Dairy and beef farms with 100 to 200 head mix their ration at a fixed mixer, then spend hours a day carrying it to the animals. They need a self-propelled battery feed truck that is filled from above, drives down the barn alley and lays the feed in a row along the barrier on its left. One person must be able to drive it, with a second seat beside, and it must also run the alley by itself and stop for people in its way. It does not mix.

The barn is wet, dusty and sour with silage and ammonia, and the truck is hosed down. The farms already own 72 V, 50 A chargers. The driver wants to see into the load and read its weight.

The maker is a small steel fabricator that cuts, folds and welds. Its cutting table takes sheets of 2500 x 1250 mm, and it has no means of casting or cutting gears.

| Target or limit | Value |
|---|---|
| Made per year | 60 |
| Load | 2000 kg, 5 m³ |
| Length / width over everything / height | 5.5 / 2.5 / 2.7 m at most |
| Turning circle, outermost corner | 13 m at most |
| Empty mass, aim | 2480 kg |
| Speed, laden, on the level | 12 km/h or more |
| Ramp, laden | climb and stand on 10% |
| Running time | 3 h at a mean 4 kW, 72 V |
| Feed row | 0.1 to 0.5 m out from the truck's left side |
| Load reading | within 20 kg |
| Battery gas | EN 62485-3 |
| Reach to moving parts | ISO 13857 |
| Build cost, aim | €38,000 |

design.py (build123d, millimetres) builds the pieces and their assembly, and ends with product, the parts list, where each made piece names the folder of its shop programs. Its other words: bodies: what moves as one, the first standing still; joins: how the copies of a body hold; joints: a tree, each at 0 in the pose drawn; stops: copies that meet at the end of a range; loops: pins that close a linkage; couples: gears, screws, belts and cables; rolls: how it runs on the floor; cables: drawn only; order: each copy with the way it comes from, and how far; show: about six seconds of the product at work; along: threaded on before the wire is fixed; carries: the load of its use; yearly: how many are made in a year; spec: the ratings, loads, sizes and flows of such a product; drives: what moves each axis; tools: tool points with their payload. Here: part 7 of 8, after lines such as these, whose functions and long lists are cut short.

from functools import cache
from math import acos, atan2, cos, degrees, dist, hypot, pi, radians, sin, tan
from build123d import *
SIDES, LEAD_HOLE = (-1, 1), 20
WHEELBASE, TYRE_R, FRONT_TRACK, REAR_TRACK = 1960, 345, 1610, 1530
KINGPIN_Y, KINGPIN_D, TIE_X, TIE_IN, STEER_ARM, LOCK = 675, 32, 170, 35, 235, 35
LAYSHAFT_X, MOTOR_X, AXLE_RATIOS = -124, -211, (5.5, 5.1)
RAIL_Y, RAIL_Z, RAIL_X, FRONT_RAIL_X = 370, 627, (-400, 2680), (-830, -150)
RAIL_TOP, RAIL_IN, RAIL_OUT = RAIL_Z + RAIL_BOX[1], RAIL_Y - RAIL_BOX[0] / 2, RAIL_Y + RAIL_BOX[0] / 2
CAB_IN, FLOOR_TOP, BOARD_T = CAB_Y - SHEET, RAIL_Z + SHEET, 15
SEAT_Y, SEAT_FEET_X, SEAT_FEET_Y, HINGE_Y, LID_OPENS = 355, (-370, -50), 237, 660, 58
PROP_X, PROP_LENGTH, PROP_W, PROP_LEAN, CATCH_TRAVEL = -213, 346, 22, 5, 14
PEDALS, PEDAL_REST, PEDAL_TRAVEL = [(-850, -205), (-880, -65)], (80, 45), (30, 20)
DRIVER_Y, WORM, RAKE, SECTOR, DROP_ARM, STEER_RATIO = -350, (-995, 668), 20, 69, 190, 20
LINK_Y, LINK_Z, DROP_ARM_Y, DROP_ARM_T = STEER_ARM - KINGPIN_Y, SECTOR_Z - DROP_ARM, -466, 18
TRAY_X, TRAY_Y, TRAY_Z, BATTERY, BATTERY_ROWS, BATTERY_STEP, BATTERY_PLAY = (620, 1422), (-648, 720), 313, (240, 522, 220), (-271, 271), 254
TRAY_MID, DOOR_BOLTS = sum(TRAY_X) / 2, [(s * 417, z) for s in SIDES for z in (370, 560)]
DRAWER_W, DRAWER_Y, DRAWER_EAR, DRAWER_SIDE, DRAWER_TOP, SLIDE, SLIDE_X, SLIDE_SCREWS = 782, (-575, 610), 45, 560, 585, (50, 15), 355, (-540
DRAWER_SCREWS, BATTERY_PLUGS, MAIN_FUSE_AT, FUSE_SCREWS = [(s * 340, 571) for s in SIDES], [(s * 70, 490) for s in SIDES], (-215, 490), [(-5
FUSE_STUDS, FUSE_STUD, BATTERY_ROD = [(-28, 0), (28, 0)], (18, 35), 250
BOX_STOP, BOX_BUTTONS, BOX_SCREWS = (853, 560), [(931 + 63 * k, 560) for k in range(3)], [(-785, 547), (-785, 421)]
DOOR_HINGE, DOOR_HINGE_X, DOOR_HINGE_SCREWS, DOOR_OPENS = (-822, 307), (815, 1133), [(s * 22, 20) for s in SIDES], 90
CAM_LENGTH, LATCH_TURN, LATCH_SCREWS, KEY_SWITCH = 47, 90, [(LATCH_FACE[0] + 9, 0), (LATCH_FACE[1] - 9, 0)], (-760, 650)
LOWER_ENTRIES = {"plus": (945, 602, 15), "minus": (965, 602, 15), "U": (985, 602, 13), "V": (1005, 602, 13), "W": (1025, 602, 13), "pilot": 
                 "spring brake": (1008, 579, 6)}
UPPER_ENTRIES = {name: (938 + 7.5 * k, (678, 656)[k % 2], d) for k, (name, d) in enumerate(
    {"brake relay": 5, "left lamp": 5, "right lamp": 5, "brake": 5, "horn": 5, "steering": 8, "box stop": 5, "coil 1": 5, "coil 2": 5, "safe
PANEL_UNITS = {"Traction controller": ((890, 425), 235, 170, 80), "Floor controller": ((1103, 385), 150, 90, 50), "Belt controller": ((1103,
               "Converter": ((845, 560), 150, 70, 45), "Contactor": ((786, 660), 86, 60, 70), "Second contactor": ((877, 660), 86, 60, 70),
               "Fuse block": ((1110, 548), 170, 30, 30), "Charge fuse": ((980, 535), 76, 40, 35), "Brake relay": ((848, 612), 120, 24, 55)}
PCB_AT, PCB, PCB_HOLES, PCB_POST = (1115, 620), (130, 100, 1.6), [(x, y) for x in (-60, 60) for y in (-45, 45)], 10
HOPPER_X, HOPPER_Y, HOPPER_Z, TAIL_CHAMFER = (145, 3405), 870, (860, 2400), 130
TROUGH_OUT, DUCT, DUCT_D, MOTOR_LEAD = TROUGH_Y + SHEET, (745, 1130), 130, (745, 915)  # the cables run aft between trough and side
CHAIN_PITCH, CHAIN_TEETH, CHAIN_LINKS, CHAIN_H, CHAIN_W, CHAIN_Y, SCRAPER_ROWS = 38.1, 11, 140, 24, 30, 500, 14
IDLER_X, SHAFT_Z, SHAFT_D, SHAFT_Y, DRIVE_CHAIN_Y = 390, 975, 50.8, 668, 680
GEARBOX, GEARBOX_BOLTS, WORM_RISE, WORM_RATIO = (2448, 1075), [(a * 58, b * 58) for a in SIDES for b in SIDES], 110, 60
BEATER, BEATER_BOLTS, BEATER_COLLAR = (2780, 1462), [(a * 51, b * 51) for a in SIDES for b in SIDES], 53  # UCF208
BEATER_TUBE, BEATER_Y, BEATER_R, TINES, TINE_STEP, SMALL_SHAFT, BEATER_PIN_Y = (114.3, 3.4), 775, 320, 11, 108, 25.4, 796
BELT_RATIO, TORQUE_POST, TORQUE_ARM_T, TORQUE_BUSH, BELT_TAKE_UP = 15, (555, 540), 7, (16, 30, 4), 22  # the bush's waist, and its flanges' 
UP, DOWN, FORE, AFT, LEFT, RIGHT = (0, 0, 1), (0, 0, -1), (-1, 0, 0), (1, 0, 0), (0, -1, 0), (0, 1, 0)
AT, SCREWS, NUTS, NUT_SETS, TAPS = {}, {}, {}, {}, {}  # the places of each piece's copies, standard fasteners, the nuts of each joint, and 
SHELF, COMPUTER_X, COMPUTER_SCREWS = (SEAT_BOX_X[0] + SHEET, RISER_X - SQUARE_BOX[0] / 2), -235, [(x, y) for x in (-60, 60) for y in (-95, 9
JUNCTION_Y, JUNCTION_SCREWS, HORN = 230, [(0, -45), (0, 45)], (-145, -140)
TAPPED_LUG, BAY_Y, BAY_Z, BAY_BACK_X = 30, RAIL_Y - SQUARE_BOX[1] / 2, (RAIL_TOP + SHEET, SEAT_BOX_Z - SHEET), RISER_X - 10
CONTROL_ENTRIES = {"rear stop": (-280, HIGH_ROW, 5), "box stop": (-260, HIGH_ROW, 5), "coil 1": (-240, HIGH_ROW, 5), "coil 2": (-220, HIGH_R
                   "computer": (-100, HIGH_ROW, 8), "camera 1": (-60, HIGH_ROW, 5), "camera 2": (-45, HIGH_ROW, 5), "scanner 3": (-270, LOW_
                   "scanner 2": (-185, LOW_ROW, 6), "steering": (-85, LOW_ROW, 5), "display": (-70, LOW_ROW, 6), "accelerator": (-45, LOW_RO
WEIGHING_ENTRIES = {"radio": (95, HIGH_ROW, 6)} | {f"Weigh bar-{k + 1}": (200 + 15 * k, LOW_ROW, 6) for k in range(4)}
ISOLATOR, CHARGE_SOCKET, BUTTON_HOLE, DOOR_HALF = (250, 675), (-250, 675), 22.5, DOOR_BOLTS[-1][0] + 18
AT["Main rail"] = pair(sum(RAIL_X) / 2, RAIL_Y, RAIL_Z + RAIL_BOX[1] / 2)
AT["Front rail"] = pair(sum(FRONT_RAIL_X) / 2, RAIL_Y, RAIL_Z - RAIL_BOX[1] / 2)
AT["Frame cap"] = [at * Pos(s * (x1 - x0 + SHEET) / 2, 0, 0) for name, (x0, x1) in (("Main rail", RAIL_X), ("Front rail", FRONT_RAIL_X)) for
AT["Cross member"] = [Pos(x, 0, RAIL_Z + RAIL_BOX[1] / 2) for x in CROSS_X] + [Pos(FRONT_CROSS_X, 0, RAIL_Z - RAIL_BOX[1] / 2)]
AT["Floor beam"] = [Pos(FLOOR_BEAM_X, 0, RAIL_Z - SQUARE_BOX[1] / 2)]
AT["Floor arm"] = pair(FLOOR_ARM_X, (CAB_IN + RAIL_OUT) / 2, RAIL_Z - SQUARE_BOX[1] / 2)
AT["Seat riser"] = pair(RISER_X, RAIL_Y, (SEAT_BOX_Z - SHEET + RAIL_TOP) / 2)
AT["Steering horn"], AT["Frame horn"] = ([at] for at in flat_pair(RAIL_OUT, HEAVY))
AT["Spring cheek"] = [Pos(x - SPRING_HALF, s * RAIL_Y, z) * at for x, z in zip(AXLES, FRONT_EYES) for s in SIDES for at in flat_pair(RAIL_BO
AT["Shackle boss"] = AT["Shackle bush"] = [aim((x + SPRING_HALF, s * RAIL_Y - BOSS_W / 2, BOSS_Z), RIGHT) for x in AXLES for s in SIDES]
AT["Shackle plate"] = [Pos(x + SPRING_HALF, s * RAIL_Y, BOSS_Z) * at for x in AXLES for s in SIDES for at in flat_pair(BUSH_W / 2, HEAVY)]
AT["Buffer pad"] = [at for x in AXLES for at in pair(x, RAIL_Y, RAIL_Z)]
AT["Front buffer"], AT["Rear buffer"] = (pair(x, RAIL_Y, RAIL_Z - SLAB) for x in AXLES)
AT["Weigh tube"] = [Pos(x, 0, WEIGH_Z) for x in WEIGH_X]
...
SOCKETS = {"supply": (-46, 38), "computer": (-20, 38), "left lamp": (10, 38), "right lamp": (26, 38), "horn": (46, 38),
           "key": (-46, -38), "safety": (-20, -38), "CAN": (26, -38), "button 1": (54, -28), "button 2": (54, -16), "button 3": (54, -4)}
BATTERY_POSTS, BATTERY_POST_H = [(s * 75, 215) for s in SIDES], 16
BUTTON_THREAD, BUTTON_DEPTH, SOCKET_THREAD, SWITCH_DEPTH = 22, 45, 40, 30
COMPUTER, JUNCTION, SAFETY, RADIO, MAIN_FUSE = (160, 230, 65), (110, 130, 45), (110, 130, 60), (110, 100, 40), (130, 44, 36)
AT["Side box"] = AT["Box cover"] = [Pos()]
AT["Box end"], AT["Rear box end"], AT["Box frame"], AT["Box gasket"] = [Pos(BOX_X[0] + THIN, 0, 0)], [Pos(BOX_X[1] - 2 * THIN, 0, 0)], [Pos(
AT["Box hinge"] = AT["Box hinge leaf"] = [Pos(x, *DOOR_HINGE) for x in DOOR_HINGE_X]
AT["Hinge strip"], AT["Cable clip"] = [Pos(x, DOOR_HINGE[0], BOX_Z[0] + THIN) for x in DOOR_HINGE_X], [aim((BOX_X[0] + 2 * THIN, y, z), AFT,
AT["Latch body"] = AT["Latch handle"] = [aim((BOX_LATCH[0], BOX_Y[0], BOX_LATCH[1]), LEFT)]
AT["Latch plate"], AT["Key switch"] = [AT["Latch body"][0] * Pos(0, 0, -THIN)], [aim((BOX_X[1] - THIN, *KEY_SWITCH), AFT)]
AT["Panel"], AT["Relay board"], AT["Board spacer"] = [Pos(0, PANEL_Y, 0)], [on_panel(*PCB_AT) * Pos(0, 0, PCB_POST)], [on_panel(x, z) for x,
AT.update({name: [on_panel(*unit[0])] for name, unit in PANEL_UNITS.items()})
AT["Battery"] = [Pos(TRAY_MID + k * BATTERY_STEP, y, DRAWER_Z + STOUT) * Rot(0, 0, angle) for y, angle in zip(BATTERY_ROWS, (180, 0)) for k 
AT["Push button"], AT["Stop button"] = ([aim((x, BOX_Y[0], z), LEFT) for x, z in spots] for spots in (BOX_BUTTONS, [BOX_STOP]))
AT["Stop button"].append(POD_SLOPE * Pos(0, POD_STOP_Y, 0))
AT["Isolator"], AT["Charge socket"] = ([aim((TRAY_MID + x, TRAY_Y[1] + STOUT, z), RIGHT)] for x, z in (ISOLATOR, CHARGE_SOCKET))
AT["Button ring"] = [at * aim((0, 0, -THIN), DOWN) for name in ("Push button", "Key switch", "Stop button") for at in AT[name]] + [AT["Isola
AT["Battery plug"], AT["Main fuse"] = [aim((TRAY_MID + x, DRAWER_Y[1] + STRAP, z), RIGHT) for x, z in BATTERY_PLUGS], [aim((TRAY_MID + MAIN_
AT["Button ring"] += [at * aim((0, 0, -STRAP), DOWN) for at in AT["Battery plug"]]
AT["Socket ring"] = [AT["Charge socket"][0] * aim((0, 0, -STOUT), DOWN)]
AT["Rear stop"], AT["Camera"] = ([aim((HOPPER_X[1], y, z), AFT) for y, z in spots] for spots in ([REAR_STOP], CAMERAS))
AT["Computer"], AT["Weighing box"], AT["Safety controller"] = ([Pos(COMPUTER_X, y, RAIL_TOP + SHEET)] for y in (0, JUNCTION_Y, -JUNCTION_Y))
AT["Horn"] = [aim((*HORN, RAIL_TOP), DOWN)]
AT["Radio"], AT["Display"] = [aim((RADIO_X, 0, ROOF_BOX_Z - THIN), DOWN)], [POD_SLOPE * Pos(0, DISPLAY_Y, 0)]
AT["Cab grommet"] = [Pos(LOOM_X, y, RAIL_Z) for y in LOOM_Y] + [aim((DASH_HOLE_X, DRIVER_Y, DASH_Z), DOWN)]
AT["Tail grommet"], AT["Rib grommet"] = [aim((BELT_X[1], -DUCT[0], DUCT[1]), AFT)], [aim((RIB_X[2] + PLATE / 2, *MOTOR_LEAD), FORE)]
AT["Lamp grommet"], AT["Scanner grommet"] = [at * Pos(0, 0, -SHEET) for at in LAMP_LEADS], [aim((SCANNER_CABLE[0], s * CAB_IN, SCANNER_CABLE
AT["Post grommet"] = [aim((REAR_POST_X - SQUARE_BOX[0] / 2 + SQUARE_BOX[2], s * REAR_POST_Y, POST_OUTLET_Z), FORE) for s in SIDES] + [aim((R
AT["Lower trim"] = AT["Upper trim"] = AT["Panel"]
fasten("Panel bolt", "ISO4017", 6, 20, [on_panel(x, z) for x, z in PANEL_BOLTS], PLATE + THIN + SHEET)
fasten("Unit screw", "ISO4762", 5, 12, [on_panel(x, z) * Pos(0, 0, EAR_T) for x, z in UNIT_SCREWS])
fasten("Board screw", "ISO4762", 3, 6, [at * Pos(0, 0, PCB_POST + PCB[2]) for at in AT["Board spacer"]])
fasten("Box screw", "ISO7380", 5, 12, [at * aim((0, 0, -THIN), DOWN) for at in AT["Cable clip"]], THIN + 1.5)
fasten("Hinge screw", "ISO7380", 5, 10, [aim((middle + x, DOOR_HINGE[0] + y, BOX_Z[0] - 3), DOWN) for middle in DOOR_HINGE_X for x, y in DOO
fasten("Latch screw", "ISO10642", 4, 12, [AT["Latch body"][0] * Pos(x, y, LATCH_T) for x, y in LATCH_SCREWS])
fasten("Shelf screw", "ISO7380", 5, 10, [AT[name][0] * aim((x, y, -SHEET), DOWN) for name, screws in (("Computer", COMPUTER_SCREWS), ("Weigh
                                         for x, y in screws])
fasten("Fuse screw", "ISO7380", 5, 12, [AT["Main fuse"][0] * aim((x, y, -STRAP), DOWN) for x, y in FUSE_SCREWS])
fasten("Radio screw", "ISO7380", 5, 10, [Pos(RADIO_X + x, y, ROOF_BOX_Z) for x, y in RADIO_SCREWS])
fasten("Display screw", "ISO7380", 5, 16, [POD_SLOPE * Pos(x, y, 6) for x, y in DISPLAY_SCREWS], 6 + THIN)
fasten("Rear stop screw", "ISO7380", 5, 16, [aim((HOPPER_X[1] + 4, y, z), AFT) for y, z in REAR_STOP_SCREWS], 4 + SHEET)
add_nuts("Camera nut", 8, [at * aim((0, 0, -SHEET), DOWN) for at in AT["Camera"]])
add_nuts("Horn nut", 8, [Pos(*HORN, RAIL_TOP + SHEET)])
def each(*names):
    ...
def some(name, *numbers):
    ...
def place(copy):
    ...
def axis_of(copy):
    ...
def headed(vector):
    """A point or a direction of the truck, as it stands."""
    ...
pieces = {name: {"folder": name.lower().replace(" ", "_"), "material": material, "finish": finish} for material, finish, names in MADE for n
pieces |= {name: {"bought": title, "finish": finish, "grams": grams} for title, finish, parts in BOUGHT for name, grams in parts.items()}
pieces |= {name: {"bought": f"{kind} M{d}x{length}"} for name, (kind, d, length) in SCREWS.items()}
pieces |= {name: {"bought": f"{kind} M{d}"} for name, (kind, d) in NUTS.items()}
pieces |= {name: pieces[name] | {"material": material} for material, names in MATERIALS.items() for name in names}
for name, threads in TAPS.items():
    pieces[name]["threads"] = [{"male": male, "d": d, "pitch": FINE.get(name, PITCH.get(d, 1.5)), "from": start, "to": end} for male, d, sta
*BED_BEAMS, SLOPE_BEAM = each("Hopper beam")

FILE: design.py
STOPS = [{"joint": "seat lid", "at": 0, "between": ["Seat lid-1", "Seat box-1"]}, {"joint": "seat lid", "at": LID_OPENS, "between": ["Seat-1", "Steering wheel-1"]},
         {"joint": "lid prop", "at": 0, "between": ["Lid prop-1", "Seat box-1"]}, {"joint": "lid prop", "at": 90 + PROP_LEAN, "between": ["Lid prop-1", "Lid end-2"]},
         *({"joint": "lid catch", "at": at, "between": each("Catch bolt", "Catch body")} for at in (0, CATCH_TRAVEL)),
         {"joint": "box door", "at": 0, "between": each("Box cover", "Box gasket")}, {"joint": "box door", "at": DOOR_OPENS, "between": ["Box hinge leaf-1", "Box hinge-1"]},
         *({"joint": "box latch", "at": at, "between": each("Latch handle", "Latch body")} for at in (0, LATCH_TURN)),
         *({"joint": name, "at": at, "between": copies} for name, copies, travel in zip(("brake pedal", "accelerator"), (each("Brake treadle", "Brake valve"), each("Drive treadle", "Drive sensor")), PEDAL_TRAVEL)
           for at in (0, travel))]
LOOPS = [{"between": ["tie rod", "right knuckle"], "at": headed((TIE_X, KINGPIN_Y - TIE_IN, TYRE_R - 65)), "axis": UP},
         {"between": ["drag link", "left knuckle"], "type": "ball", "at": headed((0, LINK_Y, LINK_Z)), "axis": UP}]
# The steering wheel, turned anticlockwise, swings the drop arm forward and the truck to the left
COUPLES = [{"follows": "steering wheel", "drive": "drop arm", "ratio": STEER_RATIO, "between": each("Steering shaft", "Sector shaft"), "unit": True},
           {"follows": "rear right wheel", "drive": "traction", "ratio": 1, "between": each("Right half shaft", "Differential"), "unit": True},
           {"follows": "layshaft", "drive": "traction", "ratio": -AXLE_RATIOS[0], "between": each("Layshaft", "Differential"), "unit": True},
           {"follows": "traction rotor", "drive": "layshaft", "ratio": -AXLE_RATIOS[1], "between": each("Traction rotor", "Layshaft"), "unit": True},
           {"follows": "floor idler", "drive": "floor conveyor", "between": some("Floor sprocket", 2, 5), "belt": "Middle chain-1"},
           {"follows": "jackshaft", "drive": "floor conveyor", "between": each("Drive pinion", "Drive wheel"), "belt": "Drive chain-1"},
           {"follows": "floor rotor", "drive": "jackshaft", "ratio": WORM_RATIO, "between": each("Floor rotor", "Floor worm wheel"), "unit": True},
           {"follows": "metering roller", "drive": "jackshaft", "between": each("Beater pinion", "Beater wheel"), "belt": "Beater chain-1"},
           {"follows": "belt idler", "drive": "discharge belt", "between": each("Roller lagging"), "belt": "Belt-1"},
           {"follows": "belt rotor", "drive": "discharge belt", "ratio": BELT_RATIO, "between": each("Belt rotor", "Belt worm wheel"), "unit": True}]
# Torques at the joint: the motor's, times the ratio, less the gearing's loss. The floor's motor shares its torque with the metering roller, and in a jam the clutch in its worm wheel slips.
# Fully laden, the truck asks 330 N m to roll, 2000 to climb 10% and 2900 to stand on 10 degrees, where the spring brake gives 4200; the floor asks 1250.
# That leaves the metering roller 290 N m at 25 rpm, 910 N at its tips, before the clutch slips. The floor runs at up to 2.3 m a minute.
# Traction takes 118 A at its rated torque and 470 A at its peak. The belt asks 68 N m to start under 185 kg of spilt feed, and at 0.9 m/s throws 300.
DRIVES = [{"joint": "steering", "by": each("Column stator", "Column rotor"), "rated": 450, "peak": 700, "speed": 20},
          {"joint": "traction", "by": each("Traction stator", "Traction rotor"), "rated": 600, "peak": 2400, "speed": 690, "brake": True},
          {"joint": "floor conveyor", "by": each("Floor stator", "Floor rotor"), "rated": 2480, "peak": 2560, "speed": 33},
          {"joint": "discharge belt", "by": each("Belt stator", "Belt rotor"), "rated": 39, "peak": 88, "speed": 600}]


# Order of assembly
def copies(what):
    return [c for item in ([what] if isinstance(what, str) else what) for c in (each(item) if item in AT or item in NUT_SETS else [item])]


def put(what, way=None, travel=300, path=None, **more):
    moves = {"path": [headed(move) for move in path]} if path else {"from": headed(way), "travel": travel} if way else {}
    return [{"put": copies(what), **moves, **more}]


def singly(what, way, travel=300):
    return [step for copy in copies(what) for step in put(copy, way, travel)]


def outward(what, travel=300):
    """Each copy comes from its own side of the truck."""
    return [step for s in SIDES for step in put([c for c in copies(what) if place(c).position.Y * s > 0], (0, s, 0), travel)]


def along_axis(what, travel, *then):
    """Each copy comes along its own axis; then are the moves that lead on from there to the open."""
    ways = dict.fromkeys(axis_of(c) for c in copies(what))
    return [step for way in ways for step in put([c for c in copies(what) if axis_of(c) == way], way, travel, then and [Vector(way) * travel, *then])]


def screwed(*names):
    """The screws go in along their axes, and their nuts after them."""
    steps = []
    for name in names:
        nut = name.rpartition(" ")[0] + " nut"
        steps += along_axis(name, SCREWS[name][2] + 10) + (along_axis(nut, 25) if nut in NUT_SETS else [])
    return steps


def group(name, *steps):
    return [{"group": name, "steps": [step for part in steps for step in part]}]


def parts_of(part):
    return [name for name in pieces if pieces[name].get("bought") == pieces[part]["bought"]]


COLUMN_WAY = axis_of("Steering shaft-1")


def sprung_axle(end, k, part):
    name, nuts = end.lower() + " springs", each("U bolt nut")[8 * k:8 * k + 8]
    hung = put(end + " buffer", DOWN) + group(name, put(end + " spring"), put(each("Spring plate")[2 * k:2 * k + 2], UP), put(end + " U bolt", UP))
    hung += put("@" + name, DOWN, 700) + put(each("Shackle plate")[4 * k:4 * k + 4], DOWN)
    for pins, count in (("Spring eye", 2), ("Shackle", 4)):
        hung += along_axis(each(pins + " bolt")[count * k:count * (k + 1)], 110) + along_axis(each(pins + " nut")[count * k:count * (k + 1)], 25)
    return hung + put(parts_of(part), DOWN, 700) + put(nuts, DOWN, 60)


def floor_shaft(name, shaft, k, *ends):
    """Keys and sprockets go on from the middle outward, and then what sits on its ends."""
    steps = put(shaft)
    for n, way in ((2, LEFT), (1, LEFT), (3, RIGHT)):
        steps += put(f"Large key-{n + k}", UP, 40) + put(f"Floor sprocket-{n + k}", way, 800) + along_axis(f"Hub screw-{n + k}", 30)
    return group(name, steps, *ends)


def roller(name, k, shaft):
    ends = (2 * k - 1, 2 * k)
    return group(name, put(f"Roller tube-{k}"), put(f"Roller disc-{ends[0]}", FORE, 100), put(f"Roller disc-{ends[1]}", AFT, 100), put(shaft, AFT, 900), put(f"Roller lagging-{k}", AFT, 900),
                 *(put([f"Pillow block-{n}", f"Block insert-{n}"], way, 200) for n, way in zip(ends, (FORE, AFT))), along_axis(some("Block insert screw", *ends), 20))


def welded_pair(name, first, seconds, way):
    """Small weldments, one for each copy of the first piece."""
    return [step for k in range(1, len(AT[first]) + 1) for step in group(f"{name} {k}", put(f"{first}-{k}"), *(put(f"{second}-{k}", way(k)) for second in seconds))]


def own_side(k):
    return LEFT if k % 2 else RIGHT


CHASSIS = [put("Main rail-1"), put(some("Cross member", 1, 2, 3, 4, 5), RIGHT, 800), put("Main rail-2", RIGHT), put("Front rail", DOWN), put("Cross member-6", FORE),
           put(each("Frame cap")[::2], FORE), put(each("Frame cap")[1::2], AFT), put("Spring cheek", DOWN),
           put(["Shackle boss", "Buffer pad"], DOWN), outward(["Steering horn", "Frame horn"]), put("Floor beam", FORE), put("Floor arm", DOWN), put("Weigh tube", UP), outward("Weigh socket"), put(["Outrigger", "Rear outrigger"], DOWN),
           outward("Mudguard stay", 600), outward(each("Stay cap")[:8]), put(each("Stay cap")[8:], UP), put("Shelf", UP), put("Seat riser", UP), put(["Splash wall", "Bay lug"], UP),
           singly(["Battery tray", "Rear battery tray"], DOWN), outward(["Front tray gusset", "Rear tray gusset"], 500), put("Door strip", RIGHT), put("Switch panel", RIGHT),
           group("side box", put("Tray end"), put("Side box", LEFT), put(["Box end", "Rear box end", "Hinge strip"], LEFT), put("Box frame", LEFT)), put("@side box", LEFT)]
CAB = [put("Cab floor", path=[(0, 0, 20), (-30, 0, 0), (0, 0, 400)]), put("Seat box", UP, 400), put("Front post", UP),
       group("nose", put("Nose"), put("Column bracket", AFT), put("Pod side", UP), put("Pod", UP), put("Pod strip", FORE)), put("@nose", FORE, 600), outward("Cab side"),
       put(["Side rail", "Prop lug"], UP, 400), put("Lid prop", UP), screwed("Prop bolt"),
       group("lid", put("Seat lid"), put("Lid bar", DOWN), outward("Lid end"), put(["Hinge pin half", "Hinge eye half"], FORE)), put("@lid", UP, 1000),
       put(parts_of("Catch bolt"), AFT), put("Rear post", UP), put(["Roof beam", "Back rail"], AFT), outward("Canopy side"), put("Brow", FORE), put("Roof", UP),
       group("roof box", put("Roof box"), outward("Roof box side")), put("@roof box", UP), outward("Mirror arm")]

RUNNING_GEAR = [outward("Shackle bush", 100), sprung_axle("Front", 0, "Tie rod"), sprung_axle("Rear", 1, "Layshaft"),
                put(some("Cab grommet", 1, 2, 3, 4), path=[(0, 0, 110), (200, 0, 0), (0, -2000, 0)]), put("Cab grommet-5", path=[(0, 0, -120), (300, 0, 0), (0, -900, 0)]),
                put("Dash angle", path=[(0, 0, -200), (300, 0, 0), (0, -1900, 0)]), along_axis("Dash screw", 26), along_axis("Dash nut", 150, (300, 0, 0), (0, -1900, 0)),
                put("Floor board", path=[(0, 0, 140), (0, -2000, 0)]), screwed("Floor board screw"),
                put(parts_of("Steering gear"), path=[Vector(COLUMN_WAY) * 220, (0, -900, 0)]), put("Steering gear bolt-1", LEFT, 900), along_axis(some("Steering gear bolt", 2, 3), 100, (0, 0, -700)),
                screwed("Column bolt"), put("Drop arm", path=[(0, -58, 0), (0, 0, -700)]), along_axis(["Drop arm nut", "Ball stud nut"], 28, (0, 0, -700)),
                *(group(f"hood {k}", put(half), put(f"Hood end-{k}", own_side(k))) + put(f"@hood {k}", path=[(0, 0, 4), Vector(own_side(k)) * 40, (0, 0, 150), (300, 0, 0), Vector(own_side(k)) * 1500])
                  for k, half in enumerate(("Left hood", "Right hood"), 1)), along_axis("Hood screw", 200, (0, 400, 0), (350, 0, 0), (0, 1200, 0)), along_axis("Hood nut", 25),
                put(parts_of("Brake valve"), path=[(0, 0, 30), (200, 0, 0), (0, 1400, 0)]), put(parts_of("Drive sensor"), path=[(0, 0, 30), (200, 0, 0), (0, 1300, 0)]),
                along_axis("Pedal bolt", 350, (220, 0, 0), (0, 1400, 0)), along_axis("Pedal nut", 25),
                put("Display", axis_of("Display-1"), 150), screwed("Display screw"), put("Stop button-2", axis_of("Stop button-2"), 100), along_axis("Button ring-6", 60),
                put(parts_of("Column rotor"), COLUMN_WAY), *(along_axis(f"Column motor bolt-{k}", 30, (0, s * 1500, 0)) for k, s in ((1, -1), (2, -1), (3, 1))),
                put("Steering wheel", COLUMN_WAY, 150), put("Steering wheel nut", COLUMN_WAY, 60),
                welded_pair("front mudguard", "Front mudguard", ["Front mudguard lip"], own_side), welded_pair("rear mudguard", "Rear mudguard", ["Rear mudguard lip"], own_side),
                *(put(f"@{end} mudguard {k}", own_side(k), 500) for end in ("front", "rear") for k in (1, 2)), screwed("Mudguard bolt"),
                *(put([f"Tyre-{k}", f"Rim-{k}"], own_side(k)) for k in range(1, 5)), along_axis("Wheel nut", 100)]
ELECTRICS = [put("Panel", LEFT), screwed("Panel bolt"), put(["Lower trim", "Upper trim"], LEFT), put(list(PANEL_UNITS), LEFT), screwed("Unit screw"), put("Board spacer", LEFT), put("Relay board", LEFT), screwed("Board screw"),
             put("Cable clip", path=[(30, 0, 0), (0, -300, 0)]), along_axis("Box screw", 22), along_axis("Box nut", 25, (0, -300, 0)), put("Key switch", AFT, 60), along_axis("Button ring-4", 40, (0, -300, 0)), put("Box gasket", LEFT),
             group("box door", put("Box cover"), put("Latch plate", RIGHT), *(put([f"Box hinge-{k}", f"Box hinge leaf-{k}"], DOWN) for k in (1, 2)), put(["Push button", "Stop button-1"], LEFT, 100),
                   put(some("Button ring", 1, 2, 3, 5), RIGHT, 100)), put("@box door", LEFT), screwed("Hinge screw"),
             put(parts_of("Latch body"), LEFT, 100, turn={"at": headed(place("Latch body-1").position), "axis": headed(LEFT), "angle": LATCH_TURN}), screwed("Latch screw"),
             put("Drawer slide", RIGHT, 1500), screwed("Slide screw"),
             group("battery drawer", put("Battery drawer"), put(["Drawer back", "Drawer front"], UP), put(["Battery stop", "Battery rod"], UP), put(["Battery plug", "Main fuse"], RIGHT),
                   put(some("Button ring", 8, 9), path=[(0, -40, 0), (0, 0, 200)]), screwed("Fuse screw"), put("Battery", UP), put("Battery pad", UP), put("Battery clamp", UP), put("Battery clamp nut", UP, 60),
                   put("Battery lid", UP), screwed("Battery lid screw")), put("@battery drawer", RIGHT, 1600), screwed("Drawer bolt"),
             put(["Isolator", "Charge socket"], RIGHT, 100), put(["Button ring-7", "Socket ring"], path=[(0, -120, 0), (0, 0, 200)]), put("Battery door", RIGHT), screwed("Door bolt"),
             put(["Computer", "Weighing box", "Safety controller"], AFT, 500), screwed("Shelf screw"), put("Horn", DOWN), along_axis("Horn nut", 25),
             group("bay back", put("Bay back"), put(["Control trim", "Weighing trim"], AFT, 50)),
             put("@bay back", path=[(0, 0, 40), (380, 0, 0), (0, 0, 400)], turn={"at": headed((BAY_BACK_X, 0, BAY_Z[0] + 0.5)), "axis": headed(RIGHT), "angle": 60}), along_axis("Bay screw", 380, (0, 0, 400)),
             put("Radio", DOWN, 400), screwed("Radio screw")]
CAB_FITTINGS = [put("Pod cover", axis_of("Pod cover-1"), 100), screwed("Pod screw"), put("Bumper", FORE), screwed("Bumper bolt"), put("Lamp grommet", tuple(LAMP_WAY), 100), put("Work lamp", tuple(LAMP_WAY), 100), along_axis("Lamp nut", 25),
                welded_pair("scanner guard", "Scanner back", ["Scanner base", "Scanner roof"], own_side), *(put(f"@scanner guard {k}", own_side(k)) for k in (1, 2)), screwed("Scanner guard bolt"),
                outward("Scanner grommet"), put(some("Post grommet", 1, 2), path=[(-20, 0, 0), (0, 0, -500)]), put("Post grommet-3", path=[(0, 0, -30), (0, -150, 0), (600, 0, 0)]),
                put(some("Scanner", 1, 2), FORE), screwed("Scanner screw"), put(["Left mirror", "Right mirror"], FORE), screwed("Mirror bolt"),
                *(put(f"Seat-{k}", path=[(0, 0, 260), (0, s * 1000, 0)]) for k, s in zip((1, 2), SIDES)), screwed("Seat bolt")]
WEIGHING = [outward("Weigh bar", 400), along_axis("Weigh gland", 30, (0, 0, 200)), screwed("Weigh bar bolt"), welded_pair("saddle", "Saddle plate", ["Saddle cheek"], lambda k: DOWN),
            *(put(f"@saddle {k}", own_side(k)) for k in range(1, 5)), outward("End cap", 100), screwed("End cap screw")]
HOPPER_SHELL = [put("Hopper floor"), put(BED_BEAMS, DOWN), put("Middle lug", DOWN), put("Left front trough", LEFT), put("Right front trough", RIGHT), put("Left rear trough", LEFT), put("Right rear trough", RIGHT),
                outward("Bearing doubler"), put("Pinion doubler", RIGHT), put("Hanger cheek", DOWN),
                group("runners", put("Runner bar-1"), put("Chain runner", UP), put("Runner bar-2", DOWN)), put("@runners", DOWN), put("Belt hanger", DOWN),
                put(["Jack rib-1", *some("Hopper rib", 1, 3)], LEFT), put(["Jack rib-2", "Hopper rib-2", "Drive rib"], RIGHT),
                put("Hopper sill", DOWN), put("Sill cap", DOWN), put("Pan seat", DOWN), put("Hopper foot", DOWN), put("Lower front wall", FORE), put(some("Guard lug", 1, 2, 3, 4), DOWN), put("Upper front wall", FORE),
                put(SLOPE_BEAM, UP, 1400), put("Front slope", UP, 1400), put("Wiper bar", UP, 1400), put("Left lower side", LEFT),
                group("right lower side", put("Right lower side"), put("Gearbox doubler", LEFT), put("Guard post-1", RIGHT)), put("@right lower side", RIGHT),
                put("Left upper side", LEFT), put("Right upper side", RIGHT),
                group("left rear side", put("Left rear side"), put(["Beater doubler-1", "Cover strip-1"], RIGHT), put("Outlet lip", LEFT)), put("@left rear side", LEFT),
                group("right rear side", put("Right rear side"), put(["Beater doubler-2", "Cover strip-2"], LEFT), put("Guard post-2", RIGHT)), put("@right rear side", RIGHT),
                put("Left top side", LEFT), put("Baffle beam", RIGHT, 1800), put("Right top side", RIGHT), put("Rear wall", AFT)]
CONVEYOR = [put("Wear strip", path=[(0, 0, 20), (3000, 0, 0)]), along_axis("Strip screw", 30), along_axis("Strip nut", 20, (0, 60, 0), (0, 0, -400)),
            put(parts_of("Floor gearbox"), path=[(0, -48, 0), (150, 0, 0), (0, 0, -600)]), screwed("Gearbox bolt"),
            put("Drive tensioner", path=[(0, 10, 0), (0, 0, -600)]), along_axis("Tensioner bolt", 24),
            put(parts_of("Pinion housing"), path=[(0, 3, 0), (0, 0, -60), (130, 0, 0), (0, 0, -500)]), along_axis("Pinion bolt", 60), along_axis("Pinion nut", 28, (0, 0, -100), (130, 0, 0), (0, 0, -400)),
            floor_shaft("floor idler", "Idler shaft", 0), put("@floor idler", path=[(-IDLER_ENTRY, 0, 0), (0, 0, -400)]),
            put("Middle bearing", path=[(130, 0, 0), (0, 0, -400)]), along_axis("Middle bolt", 90, (200, 0, 0), (0, 0, -400)), along_axis("Middle nut", 30, (200, 0, 0), (0, 0, -400)),
            floor_shaft("floor shaft", "Drive shaft", 3, *(put([f"Flange housing-{k}", f"Large insert-{k}"], own_side(k)) for k in (3, 4)), put("Wheel key", UP, 40), put("Drive wheel", RIGHT), along_axis("Hub screw-8", 30)),
            put("@floor shaft", path=[(DRIVE_ENTRY, 0, 0), (0, 0, -500)]),
            *(put([f"Flange housing-{k}", f"Large insert-{k}"], path=[Vector(own_side(k)) * 62, (-IDLER_ENTRY, 0, 0), (0, 0, -400)]) for k in (1, 2)),
            along_axis([nut for nut in each("Flange nut") if place(nut).position.Z > SHAFT_Z], 3, (0, 0, 30), (250, 0, 0), (0, 0, 1500)),
            along_axis([nut for nut in each("Flange nut") if place(nut).position.Z < SHAFT_Z], 8, (-30, 0, 0), (0, 0, -400)),
            along_axis(each("Flange bolt")[:8], 72, (0, 0, -500)), along_axis(each("Flange bolt")[8:], 400), screwed("Large insert screw"),
            along_axis("Chain jack nut", 15, (0, 0, -400)), along_axis("Chain jack bolt", 120, (0, 0, -400)),
            put(["Side chain", "Middle chain"], in_place="wound"),  # each chain is laid round open, and closed with a joining link
            put(each("Scraper")[:SCRAPER_ROWS], path=[(0, 0, 100), (150, 0, 0), (0, 0, 1400)]), put(each("Scraper")[SCRAPER_ROWS:], DOWN), along_axis("Scraper bolt", 50),
            put("Floor wiper", UP, 1500), put("Wiper clamp", UP, 1500), screwed("Wiper screw"),
            put("Drive pinion", path=[(0, -2, 0), (0, 0, -120), (85, 0, 0), (0, 0, -400)]), group("jackshaft", put("Jackshaft"), put(["Middle key", "Worm key"], UP, 40)), put("@jackshaft", RIGHT, 340), put("Beater wheel", RIGHT),
            along_axis(some("Hub screw", 7, 9), 30), along_axis("Pinion insert screw", 120, (60, 0, 0), (0, 0, -400)), put("Drive chain", in_place="wound"), put("Belly guard", DOWN),
            group("side cover", put("Side cover"), put("Cover tab", RIGHT)), put("@side cover", LEFT), put("Drive cover", RIGHT), along_axis(each("Cover bolt")[:-2], 22)]
METERING = [group("metering roller", put("Beater tube"), singly(each("Tine")[TINES // 2::-1], LEFT, 900), singly(each("Tine")[TINES // 2 + 1:], RIGHT, 900), outward("Beater hub", 100),
                  *(put(paddle, tuple(Plane(place(paddle)).y_dir), 400) for paddle in each("Paddle")), *(put(some("End paddle", k, k + 1), way) for k, way in ((1, LEFT), (3, RIGHT)))),
            put("@metering roller", path=[(-450, 0, 0), (0, 0, 1400)]), put("Beater shaft", RIGHT, 1900), along_axis("Cross bolt", 70), along_axis("Cross nut", 20, (200, 0, 0), (0, 0, 1100)),
            *(put([f"Beater housing-{k}", f"Beater insert-{k}"], own_side(k), 150) for k in (1, 2)),
            along_axis("Beater bolt", 55),
            *(along_axis([nut for nut in each("Beater nut") if s * (place(nut).position.X - BEATER[0]) > 0], 23, (s * 100, 0, 0), (0, 0, 1100)) for s in SIDES), screwed("Beater insert screw"),
            put("Beater key-1", UP, 30), put("Guard back", RIGHT), along_axis("Guard back screw", 26), along_axis(some("Guard back nut", 1, 2), 70, (0, 0, 900)), along_axis(some("Guard back nut", 3), 24, (0, 0, -900)),
            put("Beater tensioner", RIGHT), screwed("Tensioner screw"), put("Beater pinion", RIGHT, 100), along_axis("Hub screw-10", 30), put("Beater chain", in_place="wound")]
BELT_UNIT = [group("belt unit", put("Slider bed"), put("Belt front plate", FORE), put("Belt rear plate", AFT), put("Belt end plate", RIGHT, 500), put("Belt plough", DOWN), put(some("Belt rail", 1, 3), FORE), put(some("Belt rail", 2, 4), AFT),
                   put(["Rail cap", "Jack plate"], DOWN), put(["Cover lug", "Drive floor", *some("Guard lug", 5, 6)], RIGHT), put(["Guard post-3", "Scanner shelf"], AFT),
                   roller("belt idler", 1, "Belt idler shaft"), put("@belt idler", LEFT, 400),
                   roller("belt roller", 2, "Belt drive shaft"), put("@belt roller", RIGHT, 400), along_axis("Block bolt", 50),
                   *(along_axis(some("Block nut", k, k + 1, k + 4, k + 5), 23, (s * 200, 0, 0)) for k, s in zip((1, 3), SIDES)), along_axis("Belt jack nut", 40), along_axis("Belt jack bolt", 170),
                   put("Belt", in_place="wound"), put("Skirt spacer", LEFT, 1800), put("Skirt", LEFT, 1800), put("Skirt clamp", LEFT, 1800), screwed("Skirt bolt"),
                   put("Gear spacer", AFT), put("Small key-1", UP, 40), group("belt drive", put(parts_of("Belt gearbox")), put("Torque bush", AFT)), put("@belt drive", AFT),
                   put("End washer", AFT), screwed("Shaft end bolt", "Torque arm bolt"), put("Scanner-3", DOWN), screwed("Rear scanner screw")),
             put("@belt unit", DOWN, 1100), along_axis("Hanger bolt", 26, (0, 0, -100), (-110, 0, 0), (0, 0, -500)), along_axis(each("Cover bolt")[-2:], 22), screwed("Tab bolt"), along_axis("Tail bolt", 30), along_axis("Tail nut", 170, (0, 0, 1300))]
HOPPER_FITTINGS = [group("chain guard", put("Chain guard"), singly("Guard rim", LEFT)), put("@chain guard", RIGHT), screwed("Guard bolt"),
                   *(put(name, path=[(100, 0, 0), (0, 0, 900)]) for name in ("Window pane", "Window frame")), screwed("Window screw"), put("Front flap", FORE), along_axis("Flap screw", 26),
                   along_axis("Flap nut", 45, (0, 0, -700)), put("Rating plate", LEFT), along_axis("Rating plate screw", 20), along_axis("Rating plate nut", 60, (0, 0, -700)),
                   put("Rib grommet", path=[(-200, 0, 0), (0, 0, -400)]), put("Front belly guard", DOWN, 600), along_axis("Belly screw", 100, (-150, 0, 0), (0, 0, -500)),
                   put(["Camera", "Rear stop", "Tail grommet"], AFT), along_axis("Camera nut", 170, (0, 0, 400)), along_axis("Rear stop screw", 25), along_axis("Rear stop nut", 170, (0, 0, 1200))]
BAFFLE_STEPS = [group("baffle", put("Baffle"), put("Baffle lug", DOWN)), put("@baffle", UP, 900),
                *(put([hand + " baffle stay", hand + " baffle bracket"], path=[(0, -s * 100, 0), (0, 0, 800)]) for hand, s in zip(("Left", "Right"), SIDES)),
                along_axis("Bracket bolt", 30), along_axis("Bracket nut", 70, (0, 0, 800)), along_axis("Baffle bolt", 35, (0, 0, 700))]
MOUNTING = [put("@hopper", UP, 2200), along_axis("Saddle bolt", 55), along_axis(some("Saddle nut", 8), 26, (90, 0, 0), (0, 0, -110), (0, 600, 0)),
            *(along_axis(nuts, 26, (0, -s * 110, 0), (0, 0, -90), (0, s * 600, 0)) for nuts, s in zip((some("Saddle nut", 1, 2, 5, 6), some("Saddle nut", 3, 4, 7)), SIDES)),
            group("drive pan", put("Drive pan"), put("Drive pan side", UP)), put("@drive pan", path=[(0, 0, -175), (0, 500, 0)]), screwed("Pan screw")]
# Chassis, cab, hopper and belt unit are each painted when their last weld is made, and the lid's prop is bolted on after that. The order has no step for it
ORDER = [step for part in [*CHASSIS, *CAB, *RUNNING_GEAR, *ELECTRICS, *CAB_FITTINGS, *WEIGHING, group("hopper", *HOPPER_SHELL, *CONVEYOR, *METERING, *BELT_UNIT, *HOPPER_FITTINGS, *BAFFLE_STEPS), *MOUNTING] for step in part]


# Cables
def cable(d, finish, *corners, ends_on="frame", bends_on_it=0):
    """Straight runs between the corners, joined by bends of 3.5 diameters' radius. The ties that hold them to the frame every 300 are left out"""
    points = [Vector(corner) for corner in corners]
    ways = [(b - a).normalized() for a, b in zip(points, points[1:])]
    through = [(points[0], ways[0])]
    for corner, before, after in zip(points[1:], ways, ways[1:]):
        back = 3.5 * d * tan(radians(before.get_angle(after)) / 2)
        through += [(corner - before * back, before), (corner + after * back, after)]
    bodies = ["frame"] * (len(through) - 1 - 2 * bends_on_it) + [ends_on] * (2 + 2 * bends_on_it)
    return {"d": d, "finish": finish + " rubber", "through": [[body, headed(point), headed(way)] for body, (point, way) in zip(bodies, through + [(points[-1], ways[-1])])]}


def on(copy, x=0, y=0, z=0):
    return (place(copy) * Pos(x, y, z)).position


def port(unit, name):
    return on(unit + "-1", *PORTS[unit][name][:2], PANEL_UNITS[unit][3] + PORT_H)


def plug(name):
    return on("Relay board-1", *SOCKETS[name], PCB[2])


def hop(start, level, *stations):
    """In the side box: out from a terminal to the depth level, across by the stations (x, z), and in to a terminal, if that comes last."""
    across_box = [(s.X, level, s.Z) if isinstance(s, Vector) else (s[0], level, s[1]) for s in (start, *stations)]
    return [start, *across_box, *(s for s in stations[-1:] if isinstance(s, Vector))]


def pole(battery, end, dx=0, dy=0):
    """A point beside the front (0) or rear (1) post of a battery."""
    front, rear = sorted((on(f"Battery-{battery}", x, y, BATTERY[2] + BATTERY_POST_H / 2) for x, y in BATTERY_POSTS), key=lambda p: p.X)
    return (front, rear)[end] + Vector(dx, dy)


LANE_Z, OVER_Z, DECK_Z, BEHIND_BOX = RAIL_Z - 6.4, 607, 836, -600  # under the cab floor, over the battery lid, under the hopper
COMPUTER_BACK, SAFETY_BACK, TAIL_X = COMPUTER_X + COMPUTER[0] / 2, COMPUTER_X + SAFETY[0] / 2, HOPPER_X[1] + 45
LANES = {"left lamp": -215, "right lamp": -205, "brake": -195, "horn": -185, "steering": LOOM_Y[1], "box stop": -155, "coil 1": -144, "coil 2": -133, "safety": -120, "brake relay": -111, "computer": -100}


def entry(name):
    """Where a cable leaves the side box (x, z)."""
    return (LOWER_ENTRIES | UPPER_ENTRIES)[name][:2]


def behind(name, y):
    x, z = entry(name)
    return x, y, z


def over_lid(name, x):
    """From the side box's lower entry plate into the lane at x, which is tied up under the rails, clear of the drawer."""
    return [behind(name, -632), (x, -595, OVER_Z)]


def to_switch(x, copy, dx=0):
    """From the lane at x, past the right rail and up into the back of a part on the switch panel."""
    return [(x, RAIL_OUT + 40, OVER_Z), on(copy, dx, 0, -SWITCH_DEPTH - 70), on(copy, dx, 0, -SWITCH_DEPTH)]


def door_lead(d, k, button, *start):
    """Down through the clips, in a slack bow along the hinge, and up the door to a button."""
    (x, z), row = button, 500 + 8 * k
    strand = Vector(SIDES[k % 2], SIDES[k // 2], SIDES[k % 2]) * 2.3
    loom = [on("Cable clip-1", 50, *CLIP_EYE), on("Cable clip-2", -82, *CLIP_EYE), (770, -815, 338), (840, -826, 385), (910, -826, 345), (1150, -838, 400)]
    return cable(d, "black", *start, *(Vector(point) + strand for point in loom), *((at, strand.Y - 838, level) for at, level in ((1150 + strand.X, row), (x, row))), (x, -836, z - 11), ends_on="box door", bends_on_it=3)


def forward(name):
    """From the side box's upper entry plate under the left rail, into its lane that leads forward."""
    x, _ = entry(name)
    return [behind(name, BEHIND_BOX), (x, -450, LANE_Z), (x, LANES[name], LANE_Z)]


def from_bay(name, x):
    """From a unit on the shelf, aft through its entry plate as far as x."""
    y, z, _ = (CONTROL_ENTRIES | WEIGHING_ENTRIES)[name]
    return [(COMPUTER_BACK if abs(y) < COMPUTER[1] / 2 else SAFETY_BACK, y, z), (x, y, z)]


def to_bay(name):
    return [*forward(name), (BAY_BACK_X + 65, LANES[name], LANE_Z), *from_bay(name, BAY_BACK_X + 65)[::-1]]


def down_from_bay(name, lane):
    return [*from_bay(name, BAY_BACK_X + 32), (BAY_BACK_X + 32, lane, LANE_Z)]


def weigh_lead(bar, gland):
    """Along the weigh tube, out by its gland, down through a drip loop and forward over the cross members."""
    (x, y, z), lane = on(gland), WEIGHING_ENTRIES[bar][0]
    turn = x - 70 + y / 2
    return cable(6, "grey", on(bar, z=-115), (on(bar).X, y, z), (turn, y, z), (turn, lane, RAIL_TOP - 8), (340, lane, RAIL_TOP - 8), *from_bay(bar, 290)[::-1])


def duct(x, dy, dz):
    """Aft through the ribs of the hopper's left side, and out through its tail."""
    return [(at, dy - DUCT[0], dz + DUCT[1]) for at in (x, TAIL_X)]


def up_to_pod(dx, dy, copy, depth):
    x, y = LOOM_X + dx, LOOM_Y[1] + dy
    return [(x + 190, y, LANE_Z), (x + 145, y, 590), (x, y, 590), (x, y, 1040), (DASH_HOLE_X + dx, DRIVER_Y + dy, 1100), (DASH_HOLE_X + dx, DRIVER_Y + dy, 1185), on(copy, z=-depth - 35), on(copy, z=-depth)]


def up_to_lamp(k, y):
    lead, side = LAMP_LEADS[k], LOOM_Y[2 * k] - 14
    return [(-900, y, LANE_Z), (-1040, y, 562), (-1135, y, 562), (-1135, side, 562), (LOOM_X - 10, side, 562), (LOOM_X - 10, side, 700), (-1140, side, 800), (-1140, lead.position.Y, 1000), (lead * Pos(0, 0, -25)).position, (lead * Pos(0, 0, 37.9)).position]


def brake_pipe(y):
    """From the master cylinder, down through the floor, into the lane at y."""
    (x, middle), z = PEDALS[0], FLOOR_TOP + BOARD_T + PEDAL_PIVOT + PUSH_ROD
    side = middle + y - LOOM_Y[3]
    return [(x + CYLINDER_X[0], side, z), (x + CYLINDER_X[0] - 10, side, z), (LOOM_X, y, z), (LOOM_X, y, 580), (-900, y, LANE_Z)]


def up_the_column(dx):
    return [on("Steering gear-1", dx, y, z) for y, z in ((45, 350), (62, 440), (140, 560), (140, 640), (84, 640))]


def brake_hose(k, s, y):
    return [(-200, y, LANE_Z), (-130, y, 595), (-60, y, 595), (-60, s * 560, 595), (0, s * 530, 500), (0, s * 640, 457), on(f"Front brake-{k + 1}", 0, -112, -90)]


def rear_pipe(k, s, y):
    return [(500, y, LANE_Z), (640, y, 632), (1660, y, 632), (1870, y, 600), (1870, s * 450, 585), (WHEELBASE, s * 520, 540), (WHEELBASE, s * 570, 457), on(f"Rear brake-{k + 1}", 0, -112, -90)]


TRACTION, MOTOR_AT = "Traction controller", WHEELBASE + MOTOR_X
CHARGE_X, ISOLATOR_X, SWITCH_Y, SWITCH_Z = TRAY_MID + CHARGE_SOCKET[0], TRAY_MID + ISOLATOR[0], TRAY_Y[1] - 18, ISOLATOR[1]
(PLUS_X, PLUG_Z), (MINUS_X, _) = ((TRAY_MID + x, z) for x, z in BATTERY_PLUGS)
FUSE_IN, FUSE_OUT = (on("Main fuse-1", x + s * FUSE_STUD[0] / 2, 0, 12 - FUSE_STUD[1]) for s, (x, _) in zip(SIDES, FUSE_STUDS))
PLUG_Y, SECOND, LUG = DRAWER_Y[1] + 35, "Second contactor", Vector(0, -7.5, 0)
# 72 V, 615 A at the peak of all drives, from six 12 V 200 Ah batteries in series (70 mm2). The slow 400 A fuse sits on the outside of their drawer, ahead of its two plugs, and the isolator in the minus lead.
# Two contactors in series switch:
#   the traction controller, 500 A peak: three motor leads (50 mm2), the encoder's cable, and by the brake relay the spring brake's coil. The brake pedal's switch cuts its torque and ends automatic driving
#   the fuse block, 115 A: floor controller, 80 A, and its motor; belt controller, 25 A, and its motor; steering servo, 10 A. The Hall sensors have cores in the motors' cables
# 72 V, 50 A, from the charging socket by the 63 A fuse to the battery side of the contactors (10 mm2). The socket's pilot contact inhibits the traction controller
# 12 V, 25 A, from the converter, ahead of the contactors, to the relay board (15 A). The key switch works its main relay:
#   safety controller, 4.1 A, which feeds the three scanners and reads them and the three stop buttons on two channels each. It drives each contactor's coil by an output of its own and reads
#     its mirror contact back, and so too the brake relay, which opens both leads of the brake's coil. Any stop cuts every drive and drops the spring brake, even while the rolling motor keeps
#     the traction controller alive, and a welded contact bars the restart
#   two lamps, 3 A; the horn, 2 A, which also warns of reversing and of an automatic start; three push buttons; CAN to the controllers
#   computer, 5 A, which feeds and reads two cameras, radio, accelerator, the weighing box with its four weigh bars, and the display, where direction and feed rate are set.
#     It takes the scans from the safety controller by Ethernet, and commands and reads the steering servo by a CAN cable of its own
POWER = [*(cable(15, "black", pole(k, 1, 10), pole(k + 1, 0, -10)) for k in (1, 2, 4, 5)),
         cable(15, "black", pole(3, 1, 0, 10), pole(3, 1, 0, 60), pole(3, 1, 28, 120), pole(6, 1, 28, -120), pole(6, 1, 0, -60), pole(6, 1, 0, -10)),
         cable(15, "red", pole(1, 0, 0, 10), pole(1, 0, 0, 60), pole(1, 0, -28, 120), pole(4, 0, -28, FUSE_IN.Y - pole(4, 0).Y), FUSE_IN), cable(15, "red", FUSE_OUT, (PLUS_X - 10, FUSE_OUT.Y, PLUG_Z)),
         cable(15, "black", pole(4, 0, 0, 10), pole(4, 0, 0, 66), pole(5, 0, 0, 66), (MINUS_X - 10, FUSE_OUT.Y, PLUG_Z)),
         cable(15, "red", *hop(port("Contactor", "in"), -812, entry("plus")), *over_lid("plus", PLUS_X), (PLUS_X, PLUG_Y, OVER_Z), (PLUS_X, PLUG_Y, PLUG_Z + 17)),
         cable(15, "black", (MINUS_X, PLUG_Y, PLUG_Z + 17), (MINUS_X, PLUG_Y, SWITCH_Z), (ISOLATOR_X - 45, SWITCH_Y, SWITCH_Z), (ISOLATOR_X - 10, SWITCH_Y, SWITCH_Z)),
         cable(15, "black", *hop(port(TRACTION, "minus"), -802, (893, 575), entry("minus")), *over_lid("minus", 971), *to_switch(971, "Isolator-1")),
         cable(15, "red", port("Contactor", "out") + LUG, port(SECOND, "in") + LUG), cable(15, "red", *hop(port(SECOND, "out"), -803, (805, 570), port(TRACTION, "plus"))),
         cable(8, "red", *hop(port("Charge fuse", "in"), -768, port("Contactor", "in 3"))),
         cable(8, "red", *hop(port("Charge fuse", "out"), -735, entry("charge")), *over_lid("charge", 900), *to_switch(900, "Charge socket-1", 6)),
         cable(8, "black", (ISOLATOR_X, SWITCH_Y, SWITCH_Z - 10), (ISOLATOR_X, SWITCH_Y, SWITCH_Z - 55), (CHARGE_X, SWITCH_Y, SWITCH_Z - 55), (CHARGE_X, SWITCH_Y, SWITCH_Z - 19)),
         cable(4, "grey", *hop(port(TRACTION, "inhibit"), -764, (908, 470), (908, 520), entry("pilot")), *over_lid("pilot", 880), *to_switch(880, "Charge socket-1", -6)),
         *(cable(13, "orange", *hop(port(TRACTION, phase), -795, entry(phase)), *over_lid(phase, x), (x, y, OVER_Z), (MOTOR_AT, y, OVER_Z), (MOTOR_AT, y, TYRE_R + 135))
           for phase, x, y in (("U", 991, 116), ("V", 1011, 96), ("W", 1031, 76))),
         cable(8, "grey", *hop(port(TRACTION, "signals"), -812, (1000, 440), entry("signals")), *over_lid("signals", 1075), (1075, -20, OVER_Z), (1680, -20, OVER_Z), (1680, 315, 560), (MOTOR_AT, 315, 500),
               (MOTOR_AT, 315, TYRE_R + 30)),
         cable(6, "black", *hop(port(TRACTION, "spring brake"), -778, (770, 480), (770, 570), port("Brake relay", "in"))),
         cable(6, "black", *hop(port("Brake relay", "out"), -750, (925, 562), (975, 562), entry("spring brake")), *over_lid("spring brake", 1055), (1055, 255, OVER_Z), (MOTOR_AT, 255, OVER_Z), (MOTOR_AT, 255, TYRE_R + 108)),
         cable(9, "red", *hop(port(SECOND, "out 2"), -772, (1048, 628), port("Fuse block", "plus"))), cable(9, "black", *hop(port(TRACTION, "minus 3"), -782, port("Fuse block", "minus"))),
         cable(10, "black", *hop(port("Fuse block", "floor"), -762, (1110, 440), port("Floor controller", "supply"))), cable(8, "black", *hop(port("Fuse block", "belt"), -748, port("Belt controller", "supply"))),
         cable(5, "red", *hop(port("Contactor", "in 2"), -758, port("Converter", "plus"))), cable(5, "black", *hop(port(TRACTION, "minus 2"), -767, port("Converter", "minus"))),
         cable(13, "orange", *hop(port("Floor controller", "motor"), -820, (1095, 600), entry("floor")), behind("floor", BEHIND_BOX + 40), (1026, -450, RAIL_TOP + 7), (1026, RAIL_Y, RAIL_TOP + 7), (2060, RAIL_Y, RAIL_TOP + 7),
               (2060, MOTOR_LEAD[0], RAIL_TOP + 20), (2060, *MOTOR_LEAD), (2500, *MOTOR_LEAD), (2700, 790, 860), (2950, 790, 860), on("Floor stator-1", z=FLOOR_MOTOR[1] + 80), on("Floor stator-1", z=FLOOR_MOTOR[1])),
         cable(9, "orange", *hop(port("Belt controller", "motor"), -790, (1075, 600), entry("belt")), behind("belt", BEHIND_BOX), (1100, BEHIND_BOX, 670), (1100, BEHIND_BOX, 740), (1100, -DUCT[0], 800), *duct(1100, 0, -12),
               (TAIL_X, -DUCT[0], 900), (TAIL_X - 34, -600, 800), (TAIL_X - 34, 600, 800), on("Belt stator-1", z=BELT_MOTOR[1] + 85), on("Belt stator-1", z=BELT_MOTOR[1])),
         cable(8, "black", *hop(port("Fuse block", "steering"), -819, (1168, 640), (1030, 640), entry("steering")), *forward("steering"), (-980, LOOM_Y[1], LANE_Z), (-1025, LOOM_Y[1], 580), (LOOM_X, LOOM_Y[1], 580),
               (LOOM_X, LOOM_Y[1], 900), *up_the_column(0))]
CONTROLS = [cable(8, "black", *hop(port("Converter", "out"), -743, (935, 622), (1025, 622), plug("supply"))),
            cable(5, "grey", *down_from_bay("steering", -85), (-480, -85, LANE_Z), (-640, LOOM_Y[1] + 8, LANE_Z), (-700, LOOM_Y[1] + 8, LANE_Z), (-835, LOOM_Y[1] + 8, LANE_Z), (-1000, LOOM_Y[1] + 8, 566), (LOOM_X - 14, LOOM_Y[1], 566),
                  (LOOM_X - 14, LOOM_Y[1], 905), *up_the_column(-12)),
            *(cable(5, "black", *hop(port(unit, "coil"), level, (930, 698), entry(name)), *to_bay(name)) for unit, name, level in (("Contactor", "coil 1", -765), (SECOND, "coil 2", -757))),
            cable(5, "black", *hop(port("Brake relay", "coil"), -749, entry("brake relay")), *to_bay("brake relay")),
            cable(6, "black", *hop(plug("safety"), -712, (1045, 632), entry("safety")), *to_bay("safety")),
            door_lead(5, 0, BOX_STOP, *to_bay("box stop")[::-1], behind("box stop", -822), (900, -822, 690), (760, -822, 690)),
            cable(5, "black", *hop(plug("horn"), -745, (1130, 699), (1010, 699), entry("horn")), *forward("horn"), (30, LANES["horn"], LANE_Z), (30, HORN[1], 742), on("Horn-1", 22, 0, 12)),
            cable(5, "black", *hop(port(TRACTION, "brake"), -830, (900, 480), (900, 540), entry("brake")), *forward("brake"), (-980, LANES["brake"], LANE_Z), (-1030, LANES["brake"], 602), (LOOM_X + 13, LOOM_Y[1] - 10, 602),
                  (LOOM_X + 13, LOOM_Y[1] - 10, 669), on("Brake valve-1", CYLINDER_X[1] - 30, 18, 24)),
